We want to build an edge grinder for 3 inch silicon wafers and sell about 20 a year to small wafer makers and university pilot lines. They chip edges because they still bevel by hand. The machine should take sawn wafers from one cassette, grind the rim and the flat, and put them clean and dry into a second cassette without anyone touching them. Wafers are SEMI M1: 76.2 mm across, 0.4 mm thick, with a 22.2 mm flat; allow 30 g each. The cassettes are the usual 25-slot type at 4.76 mm pitch, 92 x 80 mm on the shelf. The bevel should be 0.2 to 0.4 mm long on both faces, with a coarse and a fine pass.

It has to roll in through a 1.2 m wide opening and stand in a bay 1.4 m wide and 2 m deep, doors shut, under a 2.7 m ceiling. Keep it under 750 kg. Customers have single-phase 230 V, 15 A; plan on 2,500 W. They also have air at 0.5 MPa, water and a drain, with 8 mm tube for air and water. It's wet, gritty work, so the electrics must stay dry. The operator stands at the front or the left and needs the screen in both places. Nobody may reach in while the wheel turns, and an emergency stop has to bring it to rest within 6 s.

Build cost should stay under €80,000. We're an ordinary machine builder: machining, grinding, sheet metal, welding and printing in house, with suppliers for castings, forgings, extrusions, mouldings, coatings and circuit boards.

The designer's answer:

**What the wafer asks for**

The wafer turns flat on a chuck while a grooved diamond wheel cuts its rim. A groove root of 0.16 mm with 22° flanks leaves a bevel of (0.4 - 0.16) / 2 / tan 22° = 0.30 mm on each face. Four grooves allow coarse and fine passes.

A 200 mm wheel at 6,000 rpm has a rim speed of 63 m/s. A 750 W motor gives 1.2 N m, so at 0.1 m the rim can push with 12 N. That is the grinding load case. On the wafer's rim it makes 12 x 0.038 = 0.46 N m.

**Which part moves**

The wheel must be fed toward the wafer and shifted from groove to groove. Stacking both slides under the chuck would keep the wheel still. But the chuck's splash cover overlaps the kerb round the basin slot by only 9 mm, and a 20 mm lift would open it. So the chuck's slide only feeds, over 200 mm, and the wheel moves up and down by 20 mm each way on a column.

Both slides share one design: a grey-iron base 400 mm long, two size 20 rails, a 16 x 5 ball screw and a 400 W servo. At 1.27 N m and 90% efficiency each pushes with 2π x 1.27 / 0.005 x 0.9 = 1,400 N. The moving wheel head weighs about 115 N, so this is ample. Its servo has a brake, because a ball screw runs back under weight.

Sand casting suits 40 slide bases a year from one pattern. The column is also ribbed iron. It is split 278 mm above the bed, so neither casting is taller than 500 mm and a medium mill can take both.

**One spindle, four places**

Four bought precision spindles would take too much of the €80,000. Wheel, chuck, aligner and dryer therefore share a turned cartridge with two 20 x 42 mm angular contact bearings, a spacer and a wave spring that preloads them with 95 N. Housings are free-cutting 303 stainless; shafts are hardened 420.

The drives differ. A 100 W servo gives 0.32 N m, which turns aligner and dryer directly but falls short of the chuck's 0.46 N m. The chuck gets a 50:1 strain wave gear, good for 10 N m. The wheel cartridge has purge air and a 0.2 mm gap where the others have rubbing seals.

**Two hands, one of them dry**

A single arm would need fewer axes, but it would carry slurry into the cassettes. It would also have to lift the wafer from below, and the grinding chuck is 62 mm wide against 32 mm between the fork's tines.

So a fork on two 120 mm links serves cassettes, aligner and dryer. It is 2 mm thick and leaves 4.76 - 0.4 - 2 = 2.4 mm of a slot free. A second arm holds wafers by their upper face. Chuck, hand-over and dryer lie on one circle of 275 mm radius, so it needs only a swing and a lift. Its 18 mm suction opening at 0.08 MPa holds 20 N, against 0.3 N for a 30 g wafer.

The rotary joints are bought hollow-shaft actuators of 2 N m. All their axes are upright, so torque only accelerates. The handler stretched out is about 3 kg at 0.18 m, or 0.10 kg m², and reaches 360°/s in 0.3 s. The transfer arm, with all its 1.4 kg taken at 0.235 m, needs 0.24 s. The handler's lift gives 180 N for about 74 N of weight; it and the transfer arm's lift have brakes. Both are bought screw actuators, which cost less than two more slides of our own.

**Keeping water down and electrics up**

The cabinet has three tiers: utilities below, the wet chamber in the middle, controls on top. A control cabinet alongside would be easier to reach but would widen the machine. Cables drop through nine seals in a galvanised floor. Energy chains carry those for the chuck and the handler, and the wheel motor's cable hangs in a bow that follows its slide.

Basin, hood and chute are folded and welded 304 sheet. The dryer's tank is PVC. Below the bed, a stainless floor pan has a drain and a leak sensor that shuts the water off.

**Frame and cladding for 20 a year**

The frame is welded 50 mm square tube, with 5 mm walls where it is tapped, drilled from one datum after welding. A ground 19 mm steel bed stands in it on four shimmed pads. Panels are 1.5 mm sheet, laser-cut and folded, and windows are routed polycarbonate. None of these needs tooling, which the cost aim would spread over too few machines. The exception is the extruded track for the sliding panes: 87 m a year from one simple die.

**A screen for two places**

A screen fixed to the front would be out of sight from the left and would block the doors. The console hangs from a roof arm that swings 90° between two stops. A disc spring presses with 3 kN on two bush flanges. At a friction of 0.12 and a radius of 20.5 mm that holds 15 N m, so the console stays where it is put.

**Stopping before anyone reaches in**

A timed lock would open even if braking failed. Four spring-locked bolts therefore wait for a monitor that senses the wheel motor's own voltage. An emergency stop takes the torque off the servos, sets three brakes and orders the inverter to brake the wheel. As a plain disc the 1.4 kg wheel has 0.0072 kg m², so it stops in 0.0072 x 628 / 1.2 = 3.8 s; its heavier rim brings that to about 4.2 s. The contactors drop after 5 s, so that braking keeps its supply.

**Assembly and service**

Weld and drill the frame, then fit utilities and bed. Slides and cartridges are built on the bench. Column, stations and arms follow, then controls, cladding and console. Slide bases, column and station pedestals are aligned before their dowel holes are reamed. For a wheel change the hood's lid lifts off with its nozzles, a 5 mm bar locks the shaft, and the wheel comes out over the chuck.

**Check against the brief**

- Bevel: 0.30 mm by geometry, within 0.2 to 0.4 mm, but 0.1 x tan 22° = 0.04 mm of height error spoils one face. The errors of chuck, slide and wafer must be summed before release; the wheel's four grooves leave room for a coarse and a fine grit.
- Wafers and cassettes: cassettes met, with 92 x 80 mm nests and 2.4 mm free in a slot; 3 inch wafers with a flat depend on the feed margin below. There is no spindle for notches.
- Clean and dry: to be tested. The wet blade hangs over the fork at the hand-over and may drip; if so, it needs an air jet, which isn't in the model yet.
- Opening: met, about 1,015 mm over console and side handles, of 1,200 mm.
- Bay: met, about 1.17 x 1.72 m with the console's swing and the rear hoses, of 1.4 x 2 m.
- Ceiling: met, about 2.38 m over the cable loop, of 2.7 m.
- Mass: about 600 kg estimated; to be weighed. The casters are rated at 300 kg each, so three could carry even 750 kg.
- Power: motor ratings, pump and 24 V supply add up to 2,430 W of 2,500 W, without losses; they should rarely all be at full load. The cycle's peak has to be worked out with losses and, for the 15 A, power factor, then measured.
- Services: met; the rear unions take 8 mm tube, and a filter regulator limits the air to 0.5 MPa. Basin, dryer and floor pan have outlets for the drain.
- Dry electrics: to be tested with the water running.
- Screen at front and left: met by the arm's 90° swing.
- Access and stopping: about 4.2 s calculated, of 6 s; stop and locks to be tested.
- Cost: not costed, so €80,000 isn't shown until parts and hours are priced. The shared slide and cartridge, bought actuators and untooled sheet serve it.

Weak spots that stay open:
- At the nominal flat, 2.25 mm of feed remains before the limit sensor; at the deepest flat that SEMI M1 allows, 1.4 mm. Stock, centring and wheel wear share it; if together they need more, the column must stand nearer the chuck.
- The arms can reach hood, tank and shelves, so only taught paths protect them until the controller bars those zones.
- The screw's bearing blocks hold by friction, at about 2.1 kN. The servos can peak at three times 1,400 N, so their torque must be limited to less than 1.4 times its rating.
- The chuck's grip at full wheel torque depends on how far vacuum spreads between its grooves, and needs a test; if the wafer slips, more grooves must be cut.

design.py (build123d, millimetres) builds the pieces and their assembly, and ends with product, the parts list, where each made piece names the folder of its shop programs. Its other words: bodies: what moves as one, the first standing still; joins: how the copies of a body hold; joints: a tree, each at 0 in the pose drawn; stops: copies that meet at the end of a range; couples: gears, screws, belts and cables; cables: drawn only; order: each copy with the way it comes from, and how far; show: about six seconds of the product at work; yearly: how many are made in a year; spec: the ratings, loads, sizes and flows of such a product; drives: what moves each axis; tools: tool points with their payload; tolerances: datums, sizes and fits that matter, by piece. Part 1 of 7:

FILE: design.py
"""Cassette-to-cassette wafer edge grinder: cabinet, console arm, grinding station, transfer arm, wafer handler and controls."""

import math
from collections import defaultdict
from contextlib import contextmanager
from functools import cache, partial

from build123d import *


def grid(xs, ys):
    return [(x, y) for x in xs for y in ys]


def both(half, middle=0):
    return (middle - half, middle + half)


def circle_of(diameter, first=0, count=4):
    turns = [math.radians(first + k * 360 / count) for k in range(count)]
    return [(diameter / 2 * math.cos(a), diameter / 2 * math.sin(a)) for a in turns]


def polar(radius, angle, about=(0, 0)):
    return (about[0] + radius * math.cos(math.radians(angle)), about[1] + radius * math.sin(math.radians(angle)))


PITCH = {3: 0.5, 4: 0.7, 5: 0.8, 6: 1, 8: 1.25, 10: 1.5, 12: 1.75, 16: 2}
CLEAR = {3: 3.4, 4: 4.5, 5: 5.5, 6: 6.6, 8: 9, 10: 11}
MIDDLE = [(0, 0)]
DOWEL_TIGHT, DOWEL_SLIP = 5.98, 6.02  # reamed seats of a 6 mm dowel
SHIM = 1  # laminated, and peeled until what stands on it is level with the chucks
SILL_SHIM = 3  # 0 to 6 as the welded frame comes out: it sets doors and window frames to the head rails

# Cabinet. On a wall, u runs to the right as seen from outside, and heights count from the floor.
WIDTH, DEPTH, HEIGHT, CORNER = 900, 1300, 2090, 65
SKIN, RETURN, LAP = 1.5, 20, 45  # sheet; a plain flange; a flange that is screwed to the frame
SKIRT, BASE_TOP, CHAMBER_FOOT, CHAMBER_TOP, COVER_FOOT = 110, 820, 823, 1643.5, 1645
SIDE_FRONT, CORNER_BACK, DOORWAY = 570.5, 76.5, 375  # front edge of the side panels; depth of the round corners; half the doorway
SIDE_FIELDS, FIELD = [(u, v) for u in (-285, 265) for v in (279, 552)], (450, 235)
SIDE_PULLS, FRONT_PULLS, REAR_PULLS = grid((-425, 377), [718]), grid(both(243), [718]), grid((-188, 354), [640])
SIDE_SCREWS, REAR_SCREWS = grid(both(555), [540]), grid(both(360), [540])
FOOT_PINS, REAR_CATCH = {"side": 520, "rear": 385}, -100  # a base panel stands on two pins, and a magnet holds its top
FRONT_SLOT = ((0, 620), (626, 88))  # middle and size
PUMP_WINDOW, GAUGE_WINDOW = ((-191, 344), (352, 294)), ((245, 314), (201, 254))
SIDE_WINDOW = ((22, 1240), (1020, 658))
CHUTE_NOTCH, UTILITY_WINDOW, HOSE_HOLE = ((113, 253), 620), ((200, 392), (281, 203)), (-41, 518)
PORT_NOTCH, HOSE_NOTCH = ((-37, 361), 240), ((-37, 13), 322)
MESH_SHEET, MESH_LAP, DOOR_PATTERN = 0.8, 12, ((4.8, 4.8), (6, 6))  # hole and pitch
BASE_PATTERN = ((20.5, 2.5), (22.5, 5))
SIDE_MESH, SLOT_MESH, NARROW_MESH, WIDE_MESH = (20, 46), (28, 18), (30, 16), (50, 16)  # holes across and up
PANE, PANE_LAP, STUD_OUT = 3, (16, 44), 11

# Doors and sliding panes
DOOR_FOOT, DOOR_TOP, DOOR_DEPTH = 823.1, 1641, 18
NARROW_DOOR, WIDE_DOOR = (-372, -80), (-77, 372)
NARROW_WINDOW, WIDE_WINDOW, REAR_WINDOW = ((-238, 1203), (167, 562)), ((161, 1203), (322, 562)), ((161, 1250), (322, 468))
NARROW_VENT, WIDE_VENT = ((-237, 1574), (188, 102)), ((178, 1574), (310, 102))
WINDOW_R, DOOR_NOTCH = 50, (317, 945)
DOOR_HANDLE, DOOR_LOCK, DOOR_SCREW, PANE_LOCK = (-40, 1469), (-111, 1538), (-111, 1601), (549, 1439)
PIVOT_U, PIVOT_IN, STRAP, STRAP_HOLES, DOOR_PIN = 360, 10, 3, (28, 50), 16  # concealed pivots
CATCH, CATCHES, KEEPER_DEPTH, KEEPER_SCREWS, LOCK_THROW = (30, 22), grid((-100, -53), [7]), 16.5, (-8, 10), 8
WIDE_STILE, NARROW_STILE = (-12, DOOR_DEPTH), (-124, 15.5)  # a closed box along each meeting edge: the u of its far wall, and its depth
DOOR_LIP, LIP_TOP, CATCH_NOTCH = 15, 1540, 1606  # the wide leaf reaches so far behind the narrow one; the catches pass the stiles above the notch's foot
DOOR_STOP, STOP_SHEET, DOOR_BUFFER, DOOR_LIFT = (30, 30), 3, (30, 985), 5.5  # an angle on the front sill; a buffer on the basin's back; the lift off a pivot
SLIDER_HIGH, SLIDER_T, SLIDER_FOOT, SLIDER_PLAY = 698, 8, 890, 2
SLIDER_SPANS = {"front": (19, SIDE_FRONT - SKIN), "rear": (SKIN - DEPTH / 2, 44)}
SLIDER_PULLS, PANE_PULL = {"front": (512, 1544), "rear": (-449, 1544)}, (36, 32, 7.5)
TRACK_LENGTH, TRACK_U, TRACK_STUDS = 1086, 22, (-480, -240, 0, 240, 480)
TRACK_GROOVES, TRACK_GROOVE, TRACK_WALL = (-7.8, -18.8), (SLIDER_T + 0.6, 20), 3  # the grooves' middles, width and depth
SWITCH_SETBACK, MAGNET_FLOOR = {"front": 3, "rear": 9}, 2

# Guard locks under the head rails; each face is given by its u and its depth in the wall
BOLT, BOLT_Z, BOLT_OUT, BOLT_THROW, GUARD_LOCK_SCREWS = 6, 1577, 22, 20, grid([-11], (-10, -34))
DOOR_BOLT, PANE_BOLT, TONGUE = (-74, 40), ((SLIDER_SPANS["front"][0] + SLIDER_SPANS["rear"][1]) / 2, 27), 2
TONGUE_SLOT, TONGUE_SPAN = (9, 11), (-30, 9)
RELEASE, RELEASE_KEY = (8, -44), 9  # where a triangular key draws the bolt without power, on either side of a lock
RELEASE_WAY = (DOOR_BOLT[0] - RELEASE[1], BOLT_Z + RELEASE[0])  # for that key, through the front wide leaf

# Control enclosure
HANDLE_HIGH, SIDE_HANDLES, REAR_HANDLES, FRONT_HANDLE = 1706, (-447, 360), both(236), 239
SIDE_STOP, FANS, FAN, FAN_HOLES = (10, 1752), grid(both(205), [1863]), 170, grid(both(69.25), both(69.25))  # 160 mm fans
OUTLETS, OUTLET_SLOT, OUTLET_SLOTS = grid((-440, -240), [1900]), (8, 116), grid(range(-66, 67, 12), [0])  # in the right cover
SIGNAL_LAMP, HOUR_METER, POWER_LAMP = (92, 1966), (79, 1831), (148, 1832)
START_BUTTON, HALT_BUTTON, KNOBS = (149, 1788), (149, 1742), grid([277], (1941, 1991))
GAUGES, GAUGE_BLANKS = grid((220, 277), (1816, 1873)), grid((220, 280), [1765])
DISK_DRIVES, DRIVE_PLATE, SPARE_SCREWS = [(-50, 1935), (-303, 1857)], (92, 160, 1), grid((39, 115), [1860])
MAIN_SWITCH, MAIN_SWITCH_AT, SWITCH_KNOB, SWITCH_SHEET = (70, 110, 78), (0, 1800), 52, 2.5  # behind the right cover
ROOF, ROOF_GLAND = 1.5, (285, -545)
ROOF_EARTH, FRAME_EARTH, COVER_EARTH = (330, 420), 350, {"front": 150, "right": 150, "rear": 0, "left": -300}
COVER_PINS, RETURN_IN, COVER_LIFT = both(400), -11, 8
GUN_HOLDERS = [(411, 1378), (370, 758)]

# Frame
TUBE, TUBE_WALL, TUBE_R, LIGHT_WALL, LIGHT_R = 50, 5, 7.5, 3, 5  # tubes that are tapped have the thicker wall
POST_X, POST_Y = 400, 600
END_RAIL, SIDE_RAIL = 2 * POST_X - TUBE, 2 * POST_Y - TUBE
FOOT_RING, BED_RING, HEAD_RING, ROOF_RING = SKIRT + TUBE, 625, CHAMBER_TOP - SKIN, HEIGHT - SKIN - ROOF
FRONT_SILL, SIDE_SILL = BASE_TOP - SKIN - SILL_SHIM, CHAMBER_FOOT - SILL_SHIM
LOW_TIES, BED_TIES, HIGH_TIES, UPRIGHTS = (-330, 420), (-400, 420), (-200, 300), (-215, 310)
LAP_SCREW, DECK_SCREW = 15, -12  # outward of a rail's middle
SIDE_LAP_SCREWS, END_LAP_SCREWS, DECK_SCREWS = (-480, -100, 100, 480), (-200, 40, 300), (-520, -250, 250, 520)
CORNER_SCREWS, PORT_SCREWS, PAN_SCREWS = (-300, 0, 300), (-5, 335), both(200)
CASTER_PLATE, CASTER_AT, CASTER_BOLTS, FOOT_AT = 12, (392, 585), grid(both(25), both(25)), (POST_X, 475)
PAD, PAD_X, LUG_SHEET = (44, 40, 15), 330, 5

# Console arm
PIVOT, ARM_BASE = (-332, -550), 12
ARM_TUBE, BEAM_Z, BEAM_TAIL, ARM_REACH, NOSE_RAKE = (100, 50), 2163, 45, 240, 14
DROP_FOOT, KNEE_FOOT, KNEE_RAKE, GUSSET, HANGER_SHEET, CAP_SHEET, TIE_BAR = 1782, 1693, 14, 3, 5, 2, 12
BEAM_SCREWS, DROP_SCREWS = [(-193, 12), (-140, 12), (-218, -12), (-140, -12)], grid((-228, -202), (-71, -131))  # from the pivot and the beam's middle
KNEE_SCREWS, TIE_BARS = [(-202, -398), (-190, -461)], [(-153, -392), (-153, -459)]
CAP_SCREWS = grid(both(36), [14])
THRUST_WASHER, DISC_SPRING = (35.2, 52, 2), (36, 71, 2, 3.9)  # DIN 2093 C 71, 4.6 high when free: 3 kN, and 15 N m on the bushes' flanges
STOP_POST, STOP_COUNTERBORE, STOP_POSTS = (36, 85), (15, 35), [(-73, 68), (68, -58)]
HARNESS_FOOT, HARNESS_HEAD, HARNESS_CROWN, HARNESS_R, HARNESS_WAY, JUNCTION_AT = (8, 92), -80, (-503, 2350), 80, 22, (-38, 186)
JUNCTION_ROOF, JUNCTION_PLATE, JUNCTION_POST, JUNCTION_POSTS = (80, 126, 24), (80, 126, 5), 45, grid(both(26), both(44))
HOST_BLOCK, HOST_BLOCK_X, HOST_WAY = (20, 72, 32), -22, (JUNCTION_AT[0] + 4, JUNCTION_AT[1])
BEAM_PLATE, BEAM_PLATE_Y, BEAM_PLATE_SCREWS = (96, 150, 20), -30, grid(both(34), (-92, -42))
CONSOLE, CONSOLE_AT = (480, 424, 40), (-260, -760, 1468)
MONITOR, MONITOR_AT, SCREEN, VESA = (356, 292, 32), (-40, 58), (316, 237), grid(both(50), both(50))  # VESA 100
CONSOLE_STOP, JOG_SWITCH = (197, 172), (200, -118)
ROUND_KEYS = {"green": [(200, 128)], "black": [(200, 107)], "red": [(200, 86)]}
SQUARE_KEYS = {"blue": [(200, 65), (212, -35), (186, -56)], "red": [(200, 44), (186, -35)], "green": [(200, 23)], "white": [(200, 2)], "amber": [(212, -56)]}
CONSOLE_POSTS = grid([-226], (198, 66, -66, -198)) + grid((164, 226), (198, 2)) + [(226, -198)]
KEY_BLOCK_AT, KEY_BLOCK_PITCH = (60, 20), 8  # terminals behind the monitor
CONSOLE_HANDLE, KEY_SWITCH, SOCKET = (82, -18), (-184, -20), (-142, -20)  # on the left side: height, depth
HANGER_SCREWS, CONSOLE_WAY, SPINE, STANDOFF = grid(both(38), (18.5, 30)), 25, (120, 60, 5), 38
PLATE_BEND = 12.5  # outer radius in 5 mm plate
TRAY, TRAY_SHEET, TRAY_U, TRAY_SCREWS, TRAY_SCREW_HIGH = (361, 106), 2, -60, (-150, 0, 150), 85
KEYBOARD, KEYBOARD_AT, KEYBOARD_RAKE, KEYBOARD_SCREWS = (357, 118, 16), (56, 64), 58, (-45, 12)

# Bed and stations
BED, BED_Y, BED_TOP, BED_NOTCH, BED_WINDOW = (740, 1060, 19), 40, 660, (230, (-340, 360)), ((170, 230), (-180, -160))
WAFER, WAFER_T, WAFER_FLAT, WAFER_Z = 76.2, 0.4, 22.2, 1000  # SEMI M1, 3 inch
GRIND_X, WHEEL_Y, COLUMN_Y, FEED_STROKE, GROOVE_STROKE = -170, 380, 450, 200, 40
WHEEL_ROOT, WHEEL, WHEEL_T, GROOVES, GROOVE_IN_USE = 199.6, 203, 20, (4, 8, 12, 16), 8
GROOVE_ROOT, GROOVE_FLANK = 0.16, 22  # the root's width and the flanks' angle: they leave a bevel 0.3 long on each face
BEVEL = (WAFER_T - GROOVE_ROOT) / 2 / math.tan(math.radians(GROOVE_FLANK))
NEAREST = 133  # chuck to wheel at the feed's stop: the rim is ground at 137.9, the flat at 136.2, and the deepest flat of SEMI M1 at 135.4
WHEEL_WEB, TRIM_HOLES = 12, circle_of(100, count=12)  # set screws in the web balance the wheel
LOAD_Y = WHEEL_Y - NEAREST - FEED_STROKE
ON_WHEEL = FEED_STROKE + NEAREST - (WHEEL_ROOT + WAFER) / 2 - BEVEL  # both corners of the unground rim meet the flanks
SWING_R, SWING_PARKED, SWING_CHUCK, SWING_DRYER = 275, 175, 248, 310  # the circle of the transfer arm's pad, and its three places in degrees from +x
SWING_AT = polar(-SWING_R, SWING_CHUCK, (GRIND_X, LOAD_Y))
ALIGNER, DRYER = (-210, -410), polar(SWING_R, SWING_DRYER, SWING_AT)
SWING_HAND_OVER, HAND_OVER_HEADING, HAND_OVER_GAP = 275, 110, 5  # the fork comes in so far under the pad, and lifts the aligned wafer onto it; the pad lays it on the chuck
HAND_OVER = polar(SWING_R, SWING_HAND_OVER, SWING_AT)
COLUMN_FACE, COLUMN_HIGH, COLUMN_HALF, COLUMN_DEEP, COLUMN_FOOT = -5, 752, 56, 70, (140, 220, 25)
COLUMN_JOINT, COLUMN_NECK, COLUMN_WALL, COLUMN_DRAFT = 278, 560, 14, 1.2  # heights count from the bed; column and base are cast apart, to fit the mill
COLUMN_FLANGE, JOINT_BOLTS, JOINT_DOWELS, BOLT_LEDGE = (176, 20), grid((40, 110), both(74)), grid([75], both(74)), 25
COLUMN_STOCK, COLUMN_RELIEF = 2.5, (24, 4)  # for milling; half the width and the depth of the relief between the foot's pads
LAND_GROOVE, LAND_GROOVE_DEEP, LAND_GROOVE_R = (356, 378), 0.5, 9  # the grinding wheel runs out here, under the slide's land
BASE_POCKETS, COLUMN_POCKETS = [((COLUMN_FOOT[2], 130), 14), ((142, 250), 14)], [((302, 380), 14), ((392, 562), 28), ((574, 740), 28)]  # between the ribs, and the face's thickness there
COLUMN_BOLTS, COLUMN_DOWELS, LIFT_PAD, LIFT_PAD_Z = grid((40, 110), both(68)), grid([75], both(68)), (66, -60), (412, 680)
BASIN_X, BASIN_Y, BASIN_FLOOR, BASIN_RIM = (-315, -25), (-230, 610), 835, 912
BASIN_BACK = ((-340, 100), (812, 1020), 3)
UNION_PLATE, UNION_PLATE_AT, BASIN_UNIONS = (78, 104, 2), (27, 882), [(37, 853), (6, 853), (30, 901)]
BASIN_STAY, STAY_SHEET = [(-12, 816), (-42, 816), (-120, 940), (-90, 940)], 3
MIST_WAY, MIST_PIPE = (-85, 370), (800, 950)  # a standpipe under the hood
BASIN_POSTS, BASIN_DRAIN, BASIN_PLUG = grid((-297, -43), (-170, 555)), (-183, 575), (-250, 905)
SLOT, UPSTAND, SPLASH_COVER = (100, 300), 45, (130, 530, 2)
CHUTE, CHUTE_Y, CHUTE_FLOOR, CHUTE_DRAIN, DRAIN = (125, 61), (535, 740), 744, 700, (42, 38, 70)
HOOD_HALF, HOOD_R, HOOD_FRONT, HOOD_TOP, HOOD_SHEET, HOOD_SKIRT, HOOD_HOLE = 112, 105, WHEEL_Y - 150, 1040, 3, 82, 70
LID_Y, LID_SKIRT, LID_STUDS, NOZZLE_NOTCH = both(33, HOOD_FRONT + 3), 14, grid(both(40, GRIND_X), [HOOD_FRONT + 16]), (-108, HOOD_FRONT + 32)
SHUTTER, SHUTTER_BEHIND, SHUTTER_STUDS = (120, 24, 44), 50, grid(both(45), [-64])  # from the chuck's axis
SHUTTER_PANE, SHUTTER_PANE_Z, SHUTTER_SCREWS = (236, 142), 84, grid(both(25), [30])
NIP = (GRIND_X, WHEEL_Y - WHEEL_ROOT / 2, WAFER_Z + WAFER_T / 2)  # where the wafer meets the groove's root
JET_SWING, JET_TILT, JET_THROW, JET = 20, 7, 50, 1.5  # degrees off the wheel's tangent and off the wafer's plane; tip to nip; bore
NOZZLES = {"Nozzle": (80, JET_TILT), "Lower nozzle": (105, -JET_TILT)}  # from the nip to the upright pipe, and the tilt
HOOD_SCREWS, NEEDLE_FOOT, NEEDLE_INLET = both(71), SKIN + 4, (0, 20, 40)
TANK, TANK_WALL, TANK_HIGH, HOSE_STUB = 200, 5, 123, (25, 21, 50)
SPLASH_RING, RING_TOP, RING_LIFT, TANK_MOUTH, TANK_SLOT = (180, 80), 1020, 60, 100, (14, 80)  # lowered; the slot in its lid passes the upper nozzle
RINSE_R, RINSE_TURNS, RINSE_LEAN, DRAIN_PORT, TUBE_PORT = 72, (40, 200), 22, (78, 0), (-35, 68)
RINSE_PORTS = [polar(RINSE_R, turn) for turn in RINSE_TURNS]
CYLINDER, CYLINDER_Y, CYLINDER_RODS, RING_SCREWS = (44, 20, 100), 114, grid(both(12), [0]), grid(both(15), [0])
GAUGE_BRACKET_T, STAND_Z, STAND_SCREWS = 4, 960, grid([0], both(40))
MICROMETER_X, MICROMETER_SCREWS, GAUGE_BRACKET_BOLTS = -45, grid([-60], both(35)), grid(both(18), [32])

# Feed and groove slides: one design, with +y toward the motor
SLIDE, SLIDE_FLOOR, SLIDE_CHANNEL, SLIDE_DRAFT = (180, 400, 55), 20, 104, 1.5
RAIL_X, RAIL, RAIL_HOLES = 70, (20, 17.5), [60 * k for k in range(-3, 4)]  # size 20 guide, M5 at 60 pitch
BLOCK, BLOCK_HOLES, BLOCKS = (44, 77, 30), grid(both(16), both(18)), grid(both(70), both(50))
SADDLE, SADDLE_Z = (190, 180, 20), SLIDE[2] + BLOCK[2]
SCREW_HIGH, EAR_X, EAR = 32, 41, 14
PAD_Y, PAD_BOLTS, PAD_DOWEL = 10, (-150, 0, 150), 90
SLIDE_BOLTS, SLIDE_DOWELS = grid(both(EAR_X), [PAD_Y + y for y in PAD_BOLTS]), [(s * EAR_X, PAD_Y + s * PAD_DOWEL) for s in (1, -1)]
DATUM, SADDLE_DOWELS = 3, grid([RAIL_X - BLOCK[0] / 2 - 3], both(50))  # the rails lie against shoulders, and the saddle against two of its blocks
STOP_PIN, STOP_SEAT_D, FEED_SPAN = 12, 11.98, (-2, FEED_STROKE)
END_STOPS = {"feed": (-164, 100), "groove": (-164, -62)}  # pins in the channel, which the nut meets
LIMITS, LIMIT_X, LIMIT, LIMIT_SCREWS = {"feed": (-167, 93), "groove": (-167, -69)}, 16, (12, 28, 8), grid([0], both(7))  # each trips 1 before its stop
WAY_COVER, WAY_COVER_Y, WAY_COVER_SCREWS = (194, 70, 1), (76, 290), grid(both(70), [83])
TAIL_Y, THRUST_Y, MOTOR_Y, NUT_Y = (-198, -182), (112, 133), (185, 200), (-58, -18)
PAIR_Y, THRUST_COVER, THRUST_SCREWS = THRUST_Y[0] - 0.3, 5, circle_of(44, 45)  # the bearings stand proud, so that the cover clamps them
THRUST_SEAT, TAIL_SEAT, NUT_SEAT, LARGE_PILOT = 27.99, 25.99, 28, 50  # bearings 7001 and 6000; a 16 x 5 ball nut; a 60 mm servo flange
NUT_BOLTS, NUT_BLOCK_BOLTS = circle_of(38, 45), grid(both(14), [NUT_Y[0] + 12])
GROOVE_SADDLE, BRACKET, BRACKET_FOOT, BRACKET_BOLTS, BRACKET_DOWELS = -80, (96, 30), 26, (-36, -18, 0), (-27, 36)

# Spindle cartridge, with z from its flange to its nose
BEARING_SEAT, SLIDING_SEAT, JOURNAL, LOCK_THREAD = 41.995, 42.01, 20.005, 20  # 7004 P4 bearings: K5, H5 and k5; M20 x 1
WAVE_SPRING, WAVES, SPRING_ROOM, SHOULDER_BORE = (35, 41.6, 0.46, 2.3), 4, 2, 35  # the spring is 3.05 high when free, and gives 95 N in its room
TAPER, TAPER_LONG = 30.005, 9  # the wheel's short taper, 1:4; the screws draw it home on the flange
CARTRIDGE_SEAT, VACUUM_BORE, CHUCK_RECESS, SPIGOT, SEAL, KEY_WAY = 64, 4.2, 4.5, 29.98, (32, 4), (9.5, 26)
CARTRIDGE_BOLTS, FLANGE_SCREWS, NOSE_SCREWS = circle_of(78), circle_of(54), circle_of(40, 45)
REAR_BEARING, FRONT_BEARING, PORT_Z, NOSE_Z, CHUCK, CHUCK_T = 42, 76, 65, 99, 62, 12
CHUCK_RINGS, CHUCK_GROOVE, DRYER_BOSS, DRYER_RINGS = (20, 55), (2, 0.6), (28, 50), (20,)
SEAL_LAND, WHEEL_FLANGE, LABYRINTH, PURGE_PORT, PURGE_WAY, TOMMY = 25, 58, 0.2, (-10, 33), (5.1, 26.5), (5.2, 94.5)
PEDESTAL_BOLTS, PEDESTAL_DOWELS, PEDESTAL, TALL_PEDESTAL, PEDESTAL_SEAT = circle_of(102, 45), circle_of(102, count=2), 122, 227, 80
PLUG_WINDOW, PLUG_WINDOW_R, PLUG_WINDOW_Z = (44, 40), 6, {PEDESTAL: 31, TALL_PEDESTAL: 168}
SMALL_FLANGE, LARGE_FLANGE = circle_of(46, 45), circle_of(70, 45)  # 40 and 60 mm servo flanges
GEARHEAD = 40

# Bought axes. A screw actuator has +y toward its motor, and its origin under the slider at the far end; a rotary one has its flange on z = 0
ACTUATOR, ACTUATOR_TAIL, ACTUATOR_HEAD, ACTUATOR_AXIS, SLIDER_HOLES = (60, 42), 52, 109, 20, grid(both(15), both(20))
ROTARY_FLANGE, ROTARY_BODY, ROTARY_PILOT, ROTARY_OUTPUT, ROTARY_SPIGOT, ROTARY_BORE = (62, 6), (48, 30), (44, 6), (38, 8), 18, 12
ROTARY_BOLTS, OUTPUT_BOLTS, ROTARY_ROOM, ROTARY_PLUG = circle_of(55, 45), circle_of(28, 45), 64, ((-22, -10), 8)

# Transfer arm: it takes the aligned wafer from the fork to the chuck, and the wet one from the chuck to the dryer. Its outline is given by radius and height
CRANK_T, CRANK_TAIL, CRANK_HUB, CRANK_SHOULDER, CRANK_LEG, CRANK_KNEE = 30, -36, (1300, 1347), (31, 47), (199, 235), (1134, 1158)
PAD_Z, PAD_LIFT, PAD_NOSE, BLADE_T, BLADE_PORT, BLADE_SCREWS, LEG_PORT = 1074, (-75, 15), 60, (0.5, 1, 0.5), 210, grid([224], both(9)), 1100
HEAD, HEAD_BACK, HEAD_CAP, HEAD_CAP_SCREWS, HEAD_SCREWS = (90, 70), 36, 14, circle_of(77)[::2], grid(both(37), (15, 55))
PAD_SLIDER, PAD_LIFT_BOLTS, HEAD_PLATE = (28, 1262), (-45, 100), 10  # x and height, and the bolts below it

# Wafer handler: a drum that rises through the bed, two links and a fork, for the dry wafers
HANDLER, HANDLER_TOP, HANDLER_LIFT, HANDLER_POSE = (80, -272), 943, (-75, 315), (240, 140, 5)  # upper arm, forearm and fork, in degrees from +x
DRUM, DRUM_WALL, DRUM_FOOT, DECK, DECK_SCREW_Z, DECK_TURNS = 150, 5, 466, (164, 43), -28, (30, 150, 270)
LINK, LINK_WIDE, LINK_HIGH, LINK_FLOOR = 120, 82, 50, 4
LINK_SCREWS = grid((0, LINK / 2, LINK), both(36))
FORK_POST, FORK_REACH, FORK_TIP, FORK_WIDE, FORK_GAP, FORK_CHANNEL, FORK_CROSS = 45, 150, 15, 56, 32, 4, 122
HANDLER_RANGES = {"shoulder": (-240, 60), "elbow": (-50, 250), "wrist": (-30, 220)}
LIFT_SLIDER_Z, DRUM_SADDLE, DRUM_SCREWS, DRUM_WAY = 499, (70, 90, 60), grid([0], both(20)), (22, 66, 560)  # the cables' hole: size, turn and height
MAST, MAST_Z, MAST_BOLTS, MAST_FOOT, MAST_FOOT_BOLTS = (100, 50), (400, 866), (440, 780), (230, 90, 12), grid(both(102), [-7]) + grid(both(60), [49])

# Cassette shelves, on the front right post
CASSETTE_AT, CASSETTE, SHELF_TOPS, SHELF_X, SHELF_Y, SHELF_T = (250, -505), (92, 80, 145), (1024, 1290), (-155, 122), (-67, 55), 6
CLEAT, CLEAT_SHEET, CLEAT_SCREWS, SHELF_SCREWS = (48, 44, 52), 4, grid([0], (-22, -42)), grid((-39, -21), both(12))
NEST_SCREWS, GUIDE_T, GUIDE_LEAD, SLOT_PITCH, FIRST_SLOT = grid(both(56), both(25)), 12, 4, 4.76, 15
H_BAR, H_BAR_Y, KEY_PIN = (8, 6), 11, 5  # the cassette's cross bar lies off its middle; turned round, it lands on two pins of this height
KEY_PINS = grid(both(20), [-H_BAR_Y])
SUCTION_LIP = (18, 32, 1)

# Energy chains
CHAIN, CHAIN_END, CHAIN_SCREWS = 17, (40, 20, 22), grid(both(15), [0])
CHAIN_ARM, CHAIN_SHEET, CHAIN_ROOT = 26, 3, grid([0], both(12))  # a bracket reaches so far from its screws to the chain
LIFT_CHAIN_ROOT = DRUM_SADDLE[1] - 8
LIFT_CHAIN_Y = HANDLER[1] + LIFT_CHAIN_ROOT + CHAIN_ARM

# Utilities and controls
PAN, PAN_SHEET, PUMP_AT, AIR_PLATE_AT = (744, 1190, 25), 1.5, (-215, -440), (135, -440)
PUMP_MOUNT, PAN_DRAIN, LEAK_SENSOR_AT = 30, (-250, 520), (-120, 510)  # the pump stands above the pan's rim
PLATE_SHEET, PORT_SHEET, AIR_SHEET, FLOOR_SHEET = 2, 3, 4, 1.5
AIR_PLATE, AIR_PLATE_FEET = (430, 250), grid((-190, 0, 190), [22])
MANIFOLD_AT, TRAPS_AT, VACUUM_SWITCH_AT = (-105, 105), grid((0, 50, 100), [170]), (-60, 195)
REGULATOR_AT, REGULATOR_HIGH, REGULATOR_SCREWS = (318, -515), 112, grid(both(15), [0])
DUCT_HOLES = [(u, 444) for u in (80, 138, 192, 246, 302)] + [(u, 318) for u in (136, 192, 246, 306)]
PORTS = [(u, 205) for u in range(30, 331, 50)]
BACKPLATE_X, BACKPLATE_Y, BACKPLATE_SHEET, BACKPLATE_LAP = 100, (-480, 520), 5, 18
SERVO_DRIVES, INVERTER_AT = [(y, 1900) for y in range(-420, 141, 56)], (250, 1900)
GROMMETS, KEYBOARD_WAY, EARTH_AT = (8, 16), (TRAY_U, -150), (400, 1830)
LANE_X, FRONT_LANE, RIGHT_LANE, REAR_LANE = 345, -460, -120, 470  # where cables run down the chamber's walls
CONTROL_FLOOR, FLOOR_STRIP_IN, CORNER_FILLER, LANE_SLOT = (2 * POST_X + 4, SIDE_RAIL - 16), 14, 20, (50, 80)
FLOOR_SLOTS = {"Front left": ((-LANE_X, FRONT_LANE), LANE_SLOT), "Rear left": ((-LANE_X, REAR_LANE), LANE_SLOT), "Left": ((-LANE_X, -66), LANE_SLOT),
               "Front right": ((LANE_X, FRONT_LANE), LANE_SLOT), "Rear right": ((LANE_X, REAR_LANE), LANE_SLOT), "Right": ((LANE_X, RIGHT_LANE), LANE_SLOT),
               "Front": ((-80, -515), (90, 80)), "Rear": ((66, 542), (90, 36)), "Wheel": ((-120, 460), (110, 80))}
MIDDLE_WAY, REAR_WAY, TUBE_HOLE = (-60, -270), (170, 535), (38, 38)
BOARD_POST = 12
BOARD, BOARD_AT, BOARD_HOLES = (140, 80, 1.6), (50, 1760), grid((-65, 0, 65), both(35))
BOARD_SUPPLY, BOARD_INPUTS, BOARD_OUTPUTS = (-45, 33), (36, 33), grid(range(-50, 51, 20), [-33])
BOARD_RELAY = (-63, -14)  # the terminal whose two poles the safety contacts join to feed the brakes


# Features that many pieces use. Points lie across the axis: (x, y) for z, (x, z) for y, (y, z) for x.

TURN_TO = {"z": (0, 0, 0), "-z": (180, 0, 0), "y": (-90, 0, 0), "-y": (90, 0, 0), "x": (0, 90, 0), "-x": (0, -90, 0)}


def point(across, level, axis):
    a, b = across
    return {"x": (level, a, b), "y": (a, level, b), "z": (a, b, level)}[axis[-1]]


def spots(points, level, axis):
    """Places at that level whose own z looks along the axis."""
    return [Location(point(p, level, axis), TURN_TO[axis]) for p in points]


def shifted(points, by):
    return [(a + by[0], b + by[1]) for a, b in points]


def block(x, y, z, mode=Mode.ADD):
    with Locations((sum(x) / 2, sum(y) / 2, sum(z) / 2)):
        Box(abs(x[1] - x[0]), abs(y[1] - y[0]), abs(z[1] - z[0]), mode=mode)


def rods(d, span, points=MIDDLE, axis="z", mode=Mode.ADD):
    with Locations(spots(points, sum(span) / 2, axis)):
        Cylinder(d / 2, abs(span[1] - span[0]), mode=mode)


def holes(d, span, points=MIDDLE, axis="z"):
    rods(d, span, points, axis, Mode.SUBTRACT)


def blind(d, span, points=MIDDLE, axis="z"):
    """Drilled from the first level to the second, with the drill's point beyond."""
    holes(d, span, points, axis)
    with Locations(spots(points, span[1], axis if span[1] > span[0] else "-" + axis)):
        Cone(d / 2, 0, d / 2 / math.tan(math.radians(59)), align=(Align.CENTER, Align.CENTER, Align.MIN), mode=Mode.SUBTRACT)


def tapped(d, span, points=MIDDLE, axis="z"):
    """A blind thread, drilled three pitches deeper."""
    blind(d - PITCH[d], (span[0], span[1] + math.copysign(3 * PITCH[d], span[1] - span[0])), points, axis)
    holes(d, span, points, axis)


def slab(size, z, points=MIDDLE, radius=0, mode=Mode.ADD):
    with BuildSketch(Plane.XY.offset(min(z))) as sketch:
        with Locations(points):
            RectangleRounded(*size, radius) if radius else Rectangle(*size)
    extrude(sketch.sketch, abs(z[1] - z[0]), mode=mode)


def opening(size, points, radius=3):
    slab(size, (-4, 1), points, radius, Mode.SUBTRACT)


def outline(corners, plane=Plane.XY):
    """A closed sketch; a corner's third number is its radius."""
    with BuildSketch(plane) as sketch:
        with BuildLine():
            Polyline([c[:2] for c in corners], close=True)
        make_face()
        for c in corners:
            if len(c) > 2:
                fillet(sketch.vertices().sort_by_distance((c[0], c[1], 0))[0], c[2])
    return sketch.sketch


def prism(corners, span, axis="z", mode=Mode.ADD):
    plane = {"z": Plane.XY.offset(span[0]), "y": Plane.XZ.offset(-span[0]), "x": Plane.YZ.offset(span[0])}[axis]
    extrude(outline(corners, plane), span[1] - span[0], dir=point((0, 0), 1, axis), mode=mode)


def turned(profile, mode=Mode.ADD):
    """Revolves corners given as (diameter, z)."""
    revolve(outline([(d / 2, z) for d, z in profile], Plane.XZ), Axis.Z, mode=mode)


def folded(path, sheet=SKIN):
    """The section of a sheet whose outside follows the path, turning left; bends have an inner radius of one thickness, or the outer radius given."""
    ways = [(Vector(*b[:2]) - Vector(*a[:2])).normalized() for a, b in zip(path, path[1:])]
    lefts = [Vector(-w.Y, w.X) for w in ways]
    outside, inside = [], []
    for k, corner in enumerate(path):
        before, after = lefts[max(k - 1, 0)], lefts[min(k, len(lefts) - 1)]
        within = Vector(*corner[:2]) + (before + after) * (sheet / (1 + before.dot(after)))
        radius = corner[2] if len(corner) > 2 else 2 * sheet
        bent = 0 < k < len(path) - 1
        outside.append((*corner[:2], radius) if bent else corner[:2])
        inside.append((within.X, within.Y, radius - sheet) if bent else (within.X, within.Y))
    return outside + inside[::-1]


def flange(side, edge, span, leg, sheet=SKIN):
    """Folds a leg toward -z at that edge of a face that lies under z = 0, with a square relief at each end of the span."""
    relief, way = 2 * sheet + 1, 1 if side in ("left", "bottom") else -1
    path = [(edge + way * relief, 0), (edge, 0), (edge, -leg)][::way]
    strip = ((edge, edge + way * relief), span, (-sheet, 0))
    upright = side in ("left", "right")
    block(*(strip if upright else (span, strip[0], strip[2])), Mode.SUBTRACT)
    prism(folded(path, sheet), (span[0] + relief, span[1] - relief), "y" if upright else "x")


def pan(u, v, left=0, right=0, bottom=0, top=0, sheet=SKIN):
    """A face with flanges of those lengths."""
    block(u, v, (-sheet, 0))
    for side, edge, span, leg in (("left", u[0], v, left), ("right", u[1], v, right), ("bottom", v[0], u, bottom), ("top", v[1], u, top)):
        if leg:
            flange(side, edge, span, leg, sheet)


def trough(x, y, high, sheet=SKIN):
    """A floor with two sides; end plates are welded on, so that it holds water."""
    prism(folded([(x[0], high), (x[0], 0), (x[1], 0), (x[1], high)], sheet), y, "y")


def trough_end(wide, high, sheet=SKIN):
    with BuildPart() as plate:
        prism([(-wide / 2, 0, 2 * sheet), (wide / 2, 0, 2 * sheet), (wide / 2, high), (-wide / 2, high)], (0, sheet))
    return plate.part


def box_tube(size, wall, radius, span, axis):
    for inset, mode in ((0, Mode.ADD), (wall, Mode.SUBTRACT)):
        a, b, r = size[0] / 2 - inset, size[1] / 2 - inset, radius - inset
        prism([(-a, -b, r), (a, -b, r), (a, b, r), (-a, b, r)], span, axis, mode)


# Frame, drilled and tapped from one datum after welding: rails lie along x with their outer face toward -y

TOP_WALL, LOW_WALL = (TUBE / 2 - TUBE_WALL, TUBE / 2), (-TUBE / 2, TUBE_WALL - TUBE / 2)
CORNER_MIDDLE = (CHAMBER_FOOT + CHAMBER_TOP) / 2
STRAP_SCREWS = [(0, PIVOT_IN + h - (DEPTH / 2 - POST_Y)) for h in STRAP_HOLES]
CATCH_HOLES = grid(both(9), [0])
CATCH_SCREWS = [p for at in CATCHES for p in shifted(CATCH_HOLES, at)]
SWITCH_SCREWS, PANE_SWITCHES = grid(both(12), [-6]), [(u, SWITCH_SETBACK[end]) for end, (u, _) in SLIDER_PULLS.items()]
DOOR_BOLT_SCREWS = [(DOOR_BOLT[0] - z, DOOR_BOLT[1] - x - TUBE) for x, z in GUARD_LOCK_SCREWS]
PANE_BOLT_SCREWS = {side: [(s * PANE_BOLT[0] + x, PANE_BOLT[1] - z - TUBE) for x, z in GUARD_LOCK_SCREWS] for side, s in (("left", 1), ("right", -1))}


def frame_tube(span, axis="x"):
    box_tube((TUBE, TUBE), TUBE_WALL, TUBE_R, span, axis)


def light_tube(span, axis="x"):
    box_tube((TUBE, TUBE), LIGHT_WALL, LIGHT_R, span, axis)


def make_rear_post():
    with BuildPart() as post:
        light_tube((0, ROOF_RING - SKIRT), "z")
    return post.part


def make_front_post():
    with BuildPart() as post:
        frame_tube((0, ROOF_RING - SKIRT), "z")
        holes(5, TOP_WALL, [(0, CORNER_MIDDLE - SKIRT + v) for v in CORNER_SCREWS], "y")
        holes(5, LOW_WALL, [p for top in SHELF_TOPS for p in shifted(CLEAT_SCREWS, (0, top - SHELF_T - SKIRT))], "x")
    return post.part


def make_upright():
    with BuildPart() as upright:
        light_tube((0, BED_RING - TUBE - FOOT_RING), "z")
    return upright.part


def make_side_rail():
    with BuildPart() as rail:
        light_tube(both(SIDE_RAIL / 2))
        holes(18, LOW_WALL, grid(both(FOOT_AT[1]), [0]))
    return rail.part


def make_side_sill():
    with BuildPart() as rail:
        frame_tube(both(SIDE_RAIL / 2))
        holes(5, TOP_WALL, grid(SIDE_LAP_SCREWS, [-LAP_SCREW]))
        holes(4, TOP_WALL, shifted(CHAIN_SCREWS, (LIFT_CHAIN_Y, 0)), "y")
        holes(4, LOW_WALL, CATCH_HOLES, "y")
    return rail.part


def make_head_rail():
    with BuildPart() as rail:
        frame_tube(both(SIDE_RAIL / 2))
        holes(5, TOP_WALL, grid(SIDE_LAP_SCREWS, [-LAP_SCREW]))
        holes(5, TOP_WALL, grid(DECK_SCREWS, [-DECK_SCREW]))
        holes(4, LOW_WALL, [p for u, back in PANE_SWITCHES for at in both(u) for p in shifted(SWITCH_SCREWS, (at, back))])
        holes(4, LOW_WALL, PANE_BOLT_SCREWS["left"] + PANE_BOLT_SCREWS["right"])
    return rail.part


def make_end_rail():
    with BuildPart() as rail:
        light_tube(both(END_RAIL / 2))
    return rail.part


def make_port_rail():
    with BuildPart() as rail:
        frame_tube(both(END_RAIL / 2))
        holes(5, LOW_WALL, grid(PORT_SCREWS, [0]), "y")
        holes(4, LOW_WALL, shifted(CATCH_HOLES, (REAR_CATCH, 0)), "y")
    return rail.part


def make_door_rail():
    with BuildPart() as rail:
        frame_tube(both(END_RAIL / 2))
        holes(5, TOP_WALL, grid(END_LAP_SCREWS, [-LAP_SCREW]) + [p for u in both(PIVOT_U) for p in shifted(STRAP_SCREWS, (u, 0))])
        holes(4, LOW_WALL, CATCH_SCREWS, "y")
        holes(5, LOW_WALL, grid([DOOR_LOCK[0]], KEEPER_SCREWS))
        holes(4, LOW_WALL, DOOR_BOLT_SCREWS)
    return rail.part


def make_sill_stub():
    with BuildPart() as stub:
        frame_tube(both(END_RAIL / 2 - PIVOT_U))
        holes(5, TOP_WALL, STRAP_SCREWS)
    return stub.part


def make_low_tie():
    with BuildPart() as tie:
        frame_tube(both(END_RAIL / 2))
        holes(5, TOP_WALL, grid(PAN_SCREWS, [0]))
    return tie.part


def make_head_tie():
    with BuildPart() as tie:
        frame_tube(both(END_RAIL / 2))
        holes(5, TOP_WALL, [(BACKPLATE_X + BACKPLATE_LAP, 0)])
    return tie.part


def make_roof_tie():
    with BuildPart() as tie:
        frame_tube(both(END_RAIL / 2))
        holes(5, TOP_WALL, [(PIVOT[0] + 50, 0)])
        holes(4, LOW_WALL, [(FRAME_EARTH, 0)])
        holes(5, LOW_WALL, [(BACKPLATE_X + BACKPLATE_LAP, 0)])
    return tie.part


PIN_SEATS = {"side": (WIDTH / 2 + RETURN_IN, FOOT_PINS["side"]), "rear": (FOOT_PINS["rear"], DEPTH / 2 + RETURN_IN)}


def make_caster_plate():
    """About its caster; it is turned over for two of the corners."""
    x, y = WIDTH / 2 - 3 - CASTER_AT[0], DEPTH / 2 - 3 - CASTER_AT[1]
    with BuildPart() as plate:
        prism([(-50, -145, 8), (x, -145, 8), (x, y, CORNER - 3), (-50, y, 8)], both(CASTER_PLATE / 2))
        holes(6, both(CASTER_PLATE / 2), CASTER_BOLTS)
        holes(DOWEL_TIGHT, both(CASTER_PLATE / 2), shifted(PIN_SEATS.values(), (-CASTER_AT[0], -CASTER_AT[1])))
        holes(16, both(CASTER_PLATE / 2), [(FOOT_AT[0] - CASTER_AT[0], FOOT_AT[1] - CASTER_AT[1])])
    return plate.part


def make_bed_pad():
    with BuildPart() as pad:
        slab(PAD[:2], (0, PAD[2]), radius=4)
        holes(10, (0, PAD[2]))
    return pad.part


def make_panel_lug():
    """About its screw; the web is welded under the bed ring."""
    top = BED_RING - TUBE - SIDE_SCREWS[0][1]
    with BuildPart() as lug:
        prism(folded([(top, -60), (top, 0), (-12, 0)], LUG_SHEET), both(12), "x")
        holes(5, (-LUG_SHEET, 0))
    return lug.part


# Panels: the outer face is z = 0, x is u and y the height

SIDE_U = (-DEPTH / 2, SIDE_FRONT)
PULL_CUP, PULL_STUDS = (84, 34), grid(both(49), [0])
LAP_IN = -(WIDTH / 2 - POST_X - LAP_SCREW)
THROUGH = (-4, 1)


def pull_openings(points):
    opening((PULL_CUP[0] + 1, PULL_CUP[1] + 1), points)
    holes(CLEAR[4], THROUGH, [p for at in points for p in shifted(PULL_STUDS, at)])


def pane_studs(size):
    return grid(both(size[0] / 2 - 25), both(size[1] / 2 + STUD_OUT))


def window(where, radius):
    opening(where[1], [where[0]], radius)
    holes(4, THROUGH, shifted(pane_studs(where[1]), where[0]))


def handle_screws(us):
    return [(u + k, HANDLE_HIGH) for u in us for k in both(50)]


def lap_holes(us, level):
    holes(CLEAR[5], both(SKIN, level), grid(us, [LAP_IN]), "y")


def foot_holes(side):
    holes(7, both(SKIN, SKIRT), grid(both(FOOT_PINS[side]), [RETURN_IN]), "y")


def round_front(v):
    """The front with both round corners, each ending in a flange."""
    x, back = WIDTH / 2, -CORNER_BACK
    prism(folded([(x - RETURN, back), (x, back), (x, 0, CORNER), (-x, 0, CORNER), (-x, back), (RETURN - x, back)]), v, "y")


def make_left_base_panel():
    with BuildPart() as panel:
        pan(SIDE_U, (SKIRT, BASE_TOP), 25, RETURN, RETURN, RETURN)
        opening(FIELD, SIDE_FIELDS, 8)
        pull_openings(SIDE_PULLS)
        holes(CLEAR[5], THROUGH, SIDE_SCREWS)
        foot_holes("side")
    return panel.part

def make_right_base_panel():  # the left one mirrored
    with BuildPart() as panel:
        add(mirror(make_left_base_panel(), Plane.YZ, mode=Mode.PRIVATE))
    return panel.part


def make_front_base_panel():
    with BuildPart() as panel:
        round_front((SKIRT, BASE_TOP))
        flange("top", BASE_TOP, both(PIVOT_U - 16), LAP)
        flange("bottom", SKIRT, both(DOORWAY), RETURN)
        lap_holes(END_LAP_SCREWS, BASE_TOP)
        opening(FRONT_SLOT[1], [FRONT_SLOT[0]], 8)
        window(PUMP_WINDOW, 20)
        window(GAUGE_WINDOW, 20)
        pull_openings(FRONT_PULLS)
    return panel.part


def make_rear_base_panel():
    u = both(WIDTH / 2 - 28)
    with BuildPart() as panel:
        pan(u, (SKIRT, BASE_TOP), RETURN, RETURN)
        flange("top", BASE_TOP, (16 - PIVOT_U, CHUTE_NOTCH[0][0]), RETURN)
        flange("bottom", SKIRT, (u[0], PORT_NOTCH[0][0]), RETURN)
        flange("bottom", SKIRT, (PORT_NOTCH[0][1], u[1]), RETURN)
        block(CHUTE_NOTCH[0], (CHUTE_NOTCH[1], BASE_TOP), THROUGH, Mode.SUBTRACT)
        for across, top in (PORT_NOTCH, HOSE_NOTCH):
            block(across, (SKIRT, top), THROUGH, Mode.SUBTRACT)
        opening(UTILITY_WINDOW[1], [UTILITY_WINDOW[0]], 15)
        holes(40, THROUGH, [HOSE_HOLE])
        pull_openings(REAR_PULLS)
        holes(CLEAR[5], THROUGH, REAR_SCREWS)
        foot_holes("rear")
        holes(CLEAR[4], THROUGH, shifted(HOLDER_TAPS[2], GUN_HOLDERS[1]))
    return panel.part


def mesh(hole, pitch, counts, size):
    """A perforated field behind an opening of that size."""
    one = Wire.make_rect(*hole)
    rim = Wire.make_rect(max(size[0], counts[0] * pitch[0]) + 2 * MESH_LAP, size[1] + 2 * MESH_LAP)
    with BuildPart() as field:
        extrude(Face(rim, [one.moved(at) for at in GridLocations(*pitch, *counts).local_locations]), MESH_SHEET, dir=(0, 0, 1), clean=False)
    return field.part


def make_side_mesh():
    return mesh(*BASE_PATTERN, SIDE_MESH, FIELD)


def make_slot_mesh():
    return mesh(*BASE_PATTERN, SLOT_MESH, FRONT_SLOT[1])


def make_narrow_mesh():
    return mesh(*DOOR_PATTERN, NARROW_MESH, NARROW_VENT[1])


def make_wide_mesh():
    return mesh(*DOOR_PATTERN, WIDE_MESH, WIDE_VENT[1])


def pane(size):
    with BuildPart() as glazing:
        slab((size[0] + PANE_LAP[0], size[1] + PANE_LAP[1]), (0, PANE), radius=6)
        holes(5.5, (0, PANE), pane_studs(size))
    return glazing.part


def make_pump_pane():
    return pane(PUMP_WINDOW[1])


def make_gauge_pane():
    return pane(GAUGE_WINDOW[1])


def make_narrow_pane():
    return pane(NARROW_WINDOW[1])


def make_wide_pane():
    return pane(WIDE_WINDOW[1])


def make_rear_pane():
    return pane(REAR_WINDOW[1])


def make_corner_cover():
    """About the middle of its height, at the sharp corner that it rounds; the long flange is screwed to the post."""
    half = (CHAMBER_TOP - CHAMBER_FOOT) / 2
    front = WIDTH / 2 - DOORWAY
    with BuildPart() as cover:
        prism(folded([(65, CORNER_BACK), (0, CORNER_BACK), (0, 0, CORNER), (front, 0), (front, RETURN)]), both(half))
        for end in both(half):
            block((RETURN, 66), both(2, CORNER_BACK), both(62, end), Mode.SUBTRACT)
        holes(CLEAR[5], both(2, CORNER_BACK), grid([WIDTH / 2 - POST_X], CORNER_SCREWS), "y")
    return cover.part


TRACK_LEVELS = (SLIDER_FOOT, SLIDER_FOOT + SLIDER_HIGH + SLIDER_PLAY)
TRACK_STUD_POINTS = grid([TRACK_U + u for u in TRACK_STUDS], (TRACK_LEVELS[0] - 12, TRACK_LEVELS[1] + 12))
LOCK_SCREWS = grid([0], both(14))


def lock_holes(at):
    holes(9, THROUGH, [at])
    holes(CLEAR[3], THROUGH, shifted(LOCK_SCREWS, at))


def window_frame(with_holder):
    with BuildPart() as frame:
        pan(SIDE_U, (CHAMBER_FOOT, CHAMBER_TOP), WIDTH / 2 - DOORWAY, RETURN)
        for side, level in (("bottom", CHAMBER_FOOT), ("top", CHAMBER_TOP)):
            flange(side, level, both(SIDE_FRONT), LAP)
            lap_holes(SIDE_LAP_SCREWS, level)
        opening(SIDE_WINDOW[1], [SIDE_WINDOW[0]])
        holes(4, THROUGH, TRACK_STUD_POINTS)
        holes(4, both(SKIN, CHAMBER_TOP), grid(COVER_PINS, [RETURN_IN]), "y")
        lock_holes(PANE_LOCK)
        if with_holder:
            holes(CLEAR[4], both(2, SIDE_U[0]), [(v, u - WIDTH / 2) for u, v in shifted(HOLDER_TAPS[2], GUN_HOLDERS[0])], "x")
    return frame.part


def make_left_window_frame():
    return window_frame(True)


def make_right_window_frame():  # the left one mirrored
    with BuildPart() as frame:
        add(mirror(window_frame(False), Plane.YZ, mode=Mode.PRIVATE))
    return frame.part


# The floor of both grooves is y = 0, and the leg lies on the window frame
TRACK_LEG, TRACK_BACK = TRACK_GROOVES[0] + TRACK_GROOVE[0] / 2, TRACK_GROOVES[1] - TRACK_GROOVE[0] / 2 - TRACK_WALL


def groove_section(middle):
    (inner, outer), deep = both(TRACK_GROOVE[0] / 2, middle), TRACK_GROOVE[1]
    return [(deep, outer), (0, outer), (0, inner), (deep, inner)]


TRACK_SECTION = [(-20, -SKIN), (TRACK_GROOVE[1], -SKIN), *groove_section(TRACK_GROOVES[0]), *groove_section(TRACK_GROOVES[1]),
                 (TRACK_GROOVE[1], TRACK_BACK), (-TRACK_WALL, TRACK_BACK), (-TRACK_WALL, TRACK_LEG), (-20, TRACK_LEG)]


def make_pane_track():
    with BuildPart() as track:
        prism(TRACK_SECTION, both(TRACK_LENGTH / 2), "x")
        holes(CLEAR[4], THROUGH, grid(TRACK_STUDS, [-12]))
        holes(BOLT + 2.5, (-PANE_BOLT[1], 0), grid(both(PANE_BOLT[0] - TRACK_U), [TRACK_LEVELS[1] - BOLT_Z]))
    return track.part


def sliding_pane(end):
    span, z = SLIDER_SPANS[end], both(SLIDER_T / 2)
    slab((span[1] - span[0], SLIDER_HIGH), z, [(sum(span) / 2, SLIDER_FOOT + SLIDER_HIGH / 2)], 4)
    holes(CLEAR[3], z, [SLIDER_PULLS[end]])
    slab((BOLT + 3, 40), z, [(PANE_BOLT[0], BOLT_Z + 14)], 3.5, Mode.SUBTRACT)  # the guard lock's bolt passes both panes


def make_front_sliding_pane():
    with BuildPart() as glazing:
        sliding_pane("front")
        holes(11, both(SLIDER_T / 2), [PANE_LOCK])
    return glazing.part


def make_rear_sliding_pane():
    with BuildPart() as glazing:
        sliding_pane("rear")
    return glazing.part


def door_leaf(pivot, where, vent):
    holes(6.3, (DOOR_FOOT, DOOR_TOP), [(pivot, -PIVOT_IN)], "y")
    window(where, WINDOW_R)
    opening(vent[1], [vent[0]], 8)


DOOR_HANDLE_SCREWS = shifted(grid([0], both(75)), DOOR_HANDLE)


def make_narrow_door():
    with BuildPart() as door:
        pan(NARROW_DOOR, (DOOR_FOOT, DOOR_TOP), DOOR_DEPTH, NARROW_STILE[1] - SKIN, DOOR_DEPTH, DOOR_DEPTH)
        door_leaf(-PIVOT_U, NARROW_WINDOW, NARROW_VENT)
        lock_holes(DOOR_LOCK)
        holes(CLEAR[4], THROUGH, [DOOR_SCREW])
    return door.part


def make_wide_door():
    with BuildPart() as door:
        pan(WIDE_DOOR, (DOOR_FOOT, DOOR_TOP), WIDE_STILE[1] - SKIN, *[DOOR_DEPTH] * 3)
        door_leaf(PIVOT_U, WIDE_WINDOW, WIDE_VENT)
        holes(CLEAR[5], THROUGH, DOOR_HANDLE_SCREWS)
        holes(RELEASE_KEY + 2, THROUGH, [RELEASE_WAY])  # behind the console
    return door.part


def make_rear_door():
    with BuildPart() as door:
        pan(WIDE_DOOR, (DOOR_FOOT, DOOR_TOP), right=DOOR_DEPTH, top=DOOR_DEPTH)
        block((WIDE_DOOR[0], DOOR_NOTCH[0]), (DOOR_FOOT, DOOR_NOTCH[1]), THROUGH, Mode.SUBTRACT)
        flange("left", WIDE_DOOR[0], (DOOR_NOTCH[1], DOOR_TOP), WIDE_STILE[1] - SKIN)
        flange("bottom", DOOR_FOOT, (DOOR_NOTCH[0], WIDE_DOOR[1]), DOOR_DEPTH)
        door_leaf(PIVOT_U, REAR_WINDOW, WIDE_VENT)
        holes(CLEAR[5], THROUGH, DOOR_HANDLE_SCREWS)
    return door.part


def door_lip(foot):
    """An angle that is stitch-welded to the wide leaf's skin and flange, and closes them to a box. Its back runs on behind the narrow leaf, which so holds it shut."""
    (u, deep), edge = WIDE_STILE, WIDE_DOOR[0]
    prism(folded([(edge - DOOR_LIP, -deep), (u, -deep), (u, -SKIN)]), (foot + 2 * SKIN, DOOR_TOP - 2 * SKIN), "y")
    for span in ((foot, foot + 2 * DOOR_LIFT), (LIP_TOP, DOOR_TOP)):
        block((edge - DOOR_LIP, edge), span, (-deep, 0), Mode.SUBTRACT)
    block((edge, CATCHES[1][0] + CATCH[0] / 2 + 2), (CATCH_NOTCH, DOOR_TOP), (-deep, 0), Mode.SUBTRACT)
    holes(11, (-deep, 0), DOOR_HANDLE_SCREWS)


def make_door_lip():
    with BuildPart() as lip:
        door_lip(DOOR_FOOT)
        holes(RELEASE_KEY + 2, (-DOOR_DEPTH, 0), [RELEASE_WAY])
    return lip.part


def make_rear_door_lip():
    with BuildPart() as lip:
        door_lip(DOOR_NOTCH[1])
    return lip.part


def make_door_stile():
    """The angle that closes the narrow leaf's meeting edge to a box; catch, tongue and latch pass through its back."""
    (u, deep), edge = NARROW_STILE, NARROW_DOOR[1]
    with BuildPart() as stile:
        prism(folded([(u, -SKIN), (u, -deep), (edge, -deep)]), (DOOR_FOOT + 2 * SKIN, DOOR_TOP - 2 * SKIN), "y")
        block((CATCHES[0][0] - CATCH[0] / 2 - 2, edge), (CATCH_NOTCH, DOOR_TOP), (-deep, 0), Mode.SUBTRACT)
        slab((12, 24), (-deep, 0), shifted([DOOR_SCREW], (0, 6)), 5, Mode.SUBTRACT)
        block((edge - SKIN - TONGUE - 0.5, edge), (BOLT_Z + TONGUE_SPAN[0] - 0.5, BOLT_Z + TONGUE_SPAN[1] + 0.5), (-deep, 0), Mode.SUBTRACT)
        holes(9, (-deep, 0), [DOOR_LOCK, *shifted(LOCK_SCREWS, DOOR_LOCK)])
    return stile.part


STOP_SCREWS = END_LAP_SCREWS[:2]


def make_door_stop():
    """In the front wall's place, on the base panel's flange. The feet of both leaves shut against it."""
    deep, high = DOOR_STOP
    with BuildPart() as stop:
        prism(folded([(BASE_TOP + high, -DOOR_DEPTH), (BASE_TOP, -DOOR_DEPTH), (BASE_TOP, -DOOR_DEPTH - deep)], STOP_SHEET), (STOP_SCREWS[0] - 15, STOP_SCREWS[1] + 15), "x")
        holes(CLEAR[6], (BASE_TOP, BASE_TOP + STOP_SHEET), grid(STOP_SCREWS, [LAP_IN]), "y")
    return stop.part


def make_lock_tongue():
    """Spot-welded inside the narrow leaf's flange; x is the depth, and y counts from the guard lock's bolt."""
    tip, (low, high) = DOOR_BOLT[1] + 12, TONGUE_SPAN
    with BuildPart() as tongue:
        prism([(4, low), (DOOR_DEPTH, low), (tip, -high, 3), (tip, high, 3), (4, high)], (0, TONGUE))
        slab(TONGUE_SLOT, (0, TONGUE), [(DOOR_BOLT[1], 0)], BOLT / 2, Mode.SUBTRACT)
    return tongue.part


def make_pivot_strap():
    """About its pin; the wide screw holes let the door be set true."""
    with BuildPart() as strap:
        prism([(-12, -7.5, 6), (12, -7.5, 6), (12, STRAP_HOLES[1] + 9, 3), (-12, STRAP_HOLES[1] + 9, 3)], (0, STRAP))
        holes(6, (0, STRAP))
        holes(CLEAR[6], (0, STRAP), grid([0], STRAP_HOLES))
    return strap.part


def make_latch_keeper():
    """In the head rail's y, with z = 0 on the rail's underside; it is set to the cam by its wide holes."""
    face = KEEPER_DEPTH - (DEPTH / 2 - POST_Y)
    with BuildPart() as keeper:
        prism(folded([(KEEPER_SCREWS[1] + 9, 0), (face, 0), (face, -24)], STRAP), both(10), "x")
        holes(CLEAR[6], (-STRAP, 0), grid([0], KEEPER_SCREWS))
    return keeper.part


COVER_V = (COVER_FOOT, HEIGHT)
SIDE_COVER_U = (RETURN + 2 - DEPTH / 2, SIDE_FRONT)
LEFT_COVER_SCREWS = SIDE_LAP_SCREWS[:3]
BEZELS = {"meter": (48, 24), "gauge": (42, 42), "drive": (30, 106), "jog": (46, 66)}
CUT_OUTS = {"meter": (45.2, 22.4), "gauge": (38, 38), "drive": (27.4, 103.6), "jog": (42, 62)}  # IEC 61554, 45 x 22.2, and a bay round a 25.4 x 101.6 drive, with room for the coat


def bezel_opening(kind, points):
    opening(CUT_OUTS[kind], points, 0)


def cover_foot(side):
    """The lower flange drops over two pins, and carries the cover's earth stud."""
    d, pins = (6.5, grid(COVER_PINS, [RETURN_IN])) if side in ("left", "right") else (7.5, grid(both(PIVOT_U), [-PIVOT_IN]))
    holes(d, both(SKIN, COVER_FOOT), pins, "y")
    holes(4, both(SKIN, COVER_FOOT), [(COVER_EARTH[side], RETURN_IN)], "y")


def side_cover(u):
    """The end flanges stop short of the roof, so that the cover can be lifted."""
    pan(u, COVER_V, bottom=RETURN)
    for side, edge in zip(("left", "right"), u):
        flange(side, edge, (COVER_FOOT, HEIGHT - COVER_LIFT), RETURN)


def make_left_cover():
    with BuildPart() as cover:
        side_cover(SIDE_COVER_U)
        flange("top", HEIGHT, (SIDE_COVER_U[0], 165), LAP)
        lap_holes(LEFT_COVER_SCREWS, HEIGHT)
        cover_foot("left")
        holes(CLEAR[5], THROUGH, handle_screws(SIDE_HANDLES))
        holes(22.3, THROUGH, [SIDE_STOP])
    return cover.part


def make_right_cover():
    with BuildPart() as cover:
        u = (-SIDE_COVER_U[1], -SIDE_COVER_U[0])
        side_cover(u)
        flange("top", HEIGHT, u, LAP)
        lap_holes(SIDE_LAP_SCREWS, HEIGHT)
        cover_foot("right")
        holes(CLEAR[5], THROUGH, handle_screws([-u for u in SIDE_HANDLES]))
        for at in OUTLETS:
            opening(OUTLET_SLOT, shifted(OUTLET_SLOTS, at))
            holes(CLEAR[4], THROUGH, shifted(FAN_HOLES, at))
        opening((SWITCH_KNOB + 4, SWITCH_KNOB + 4 + COVER_LIFT), shifted([MAIN_SWITCH_AT], (0, -COVER_LIFT / 2)), SWITCH_KNOB / 2)
    return cover.part
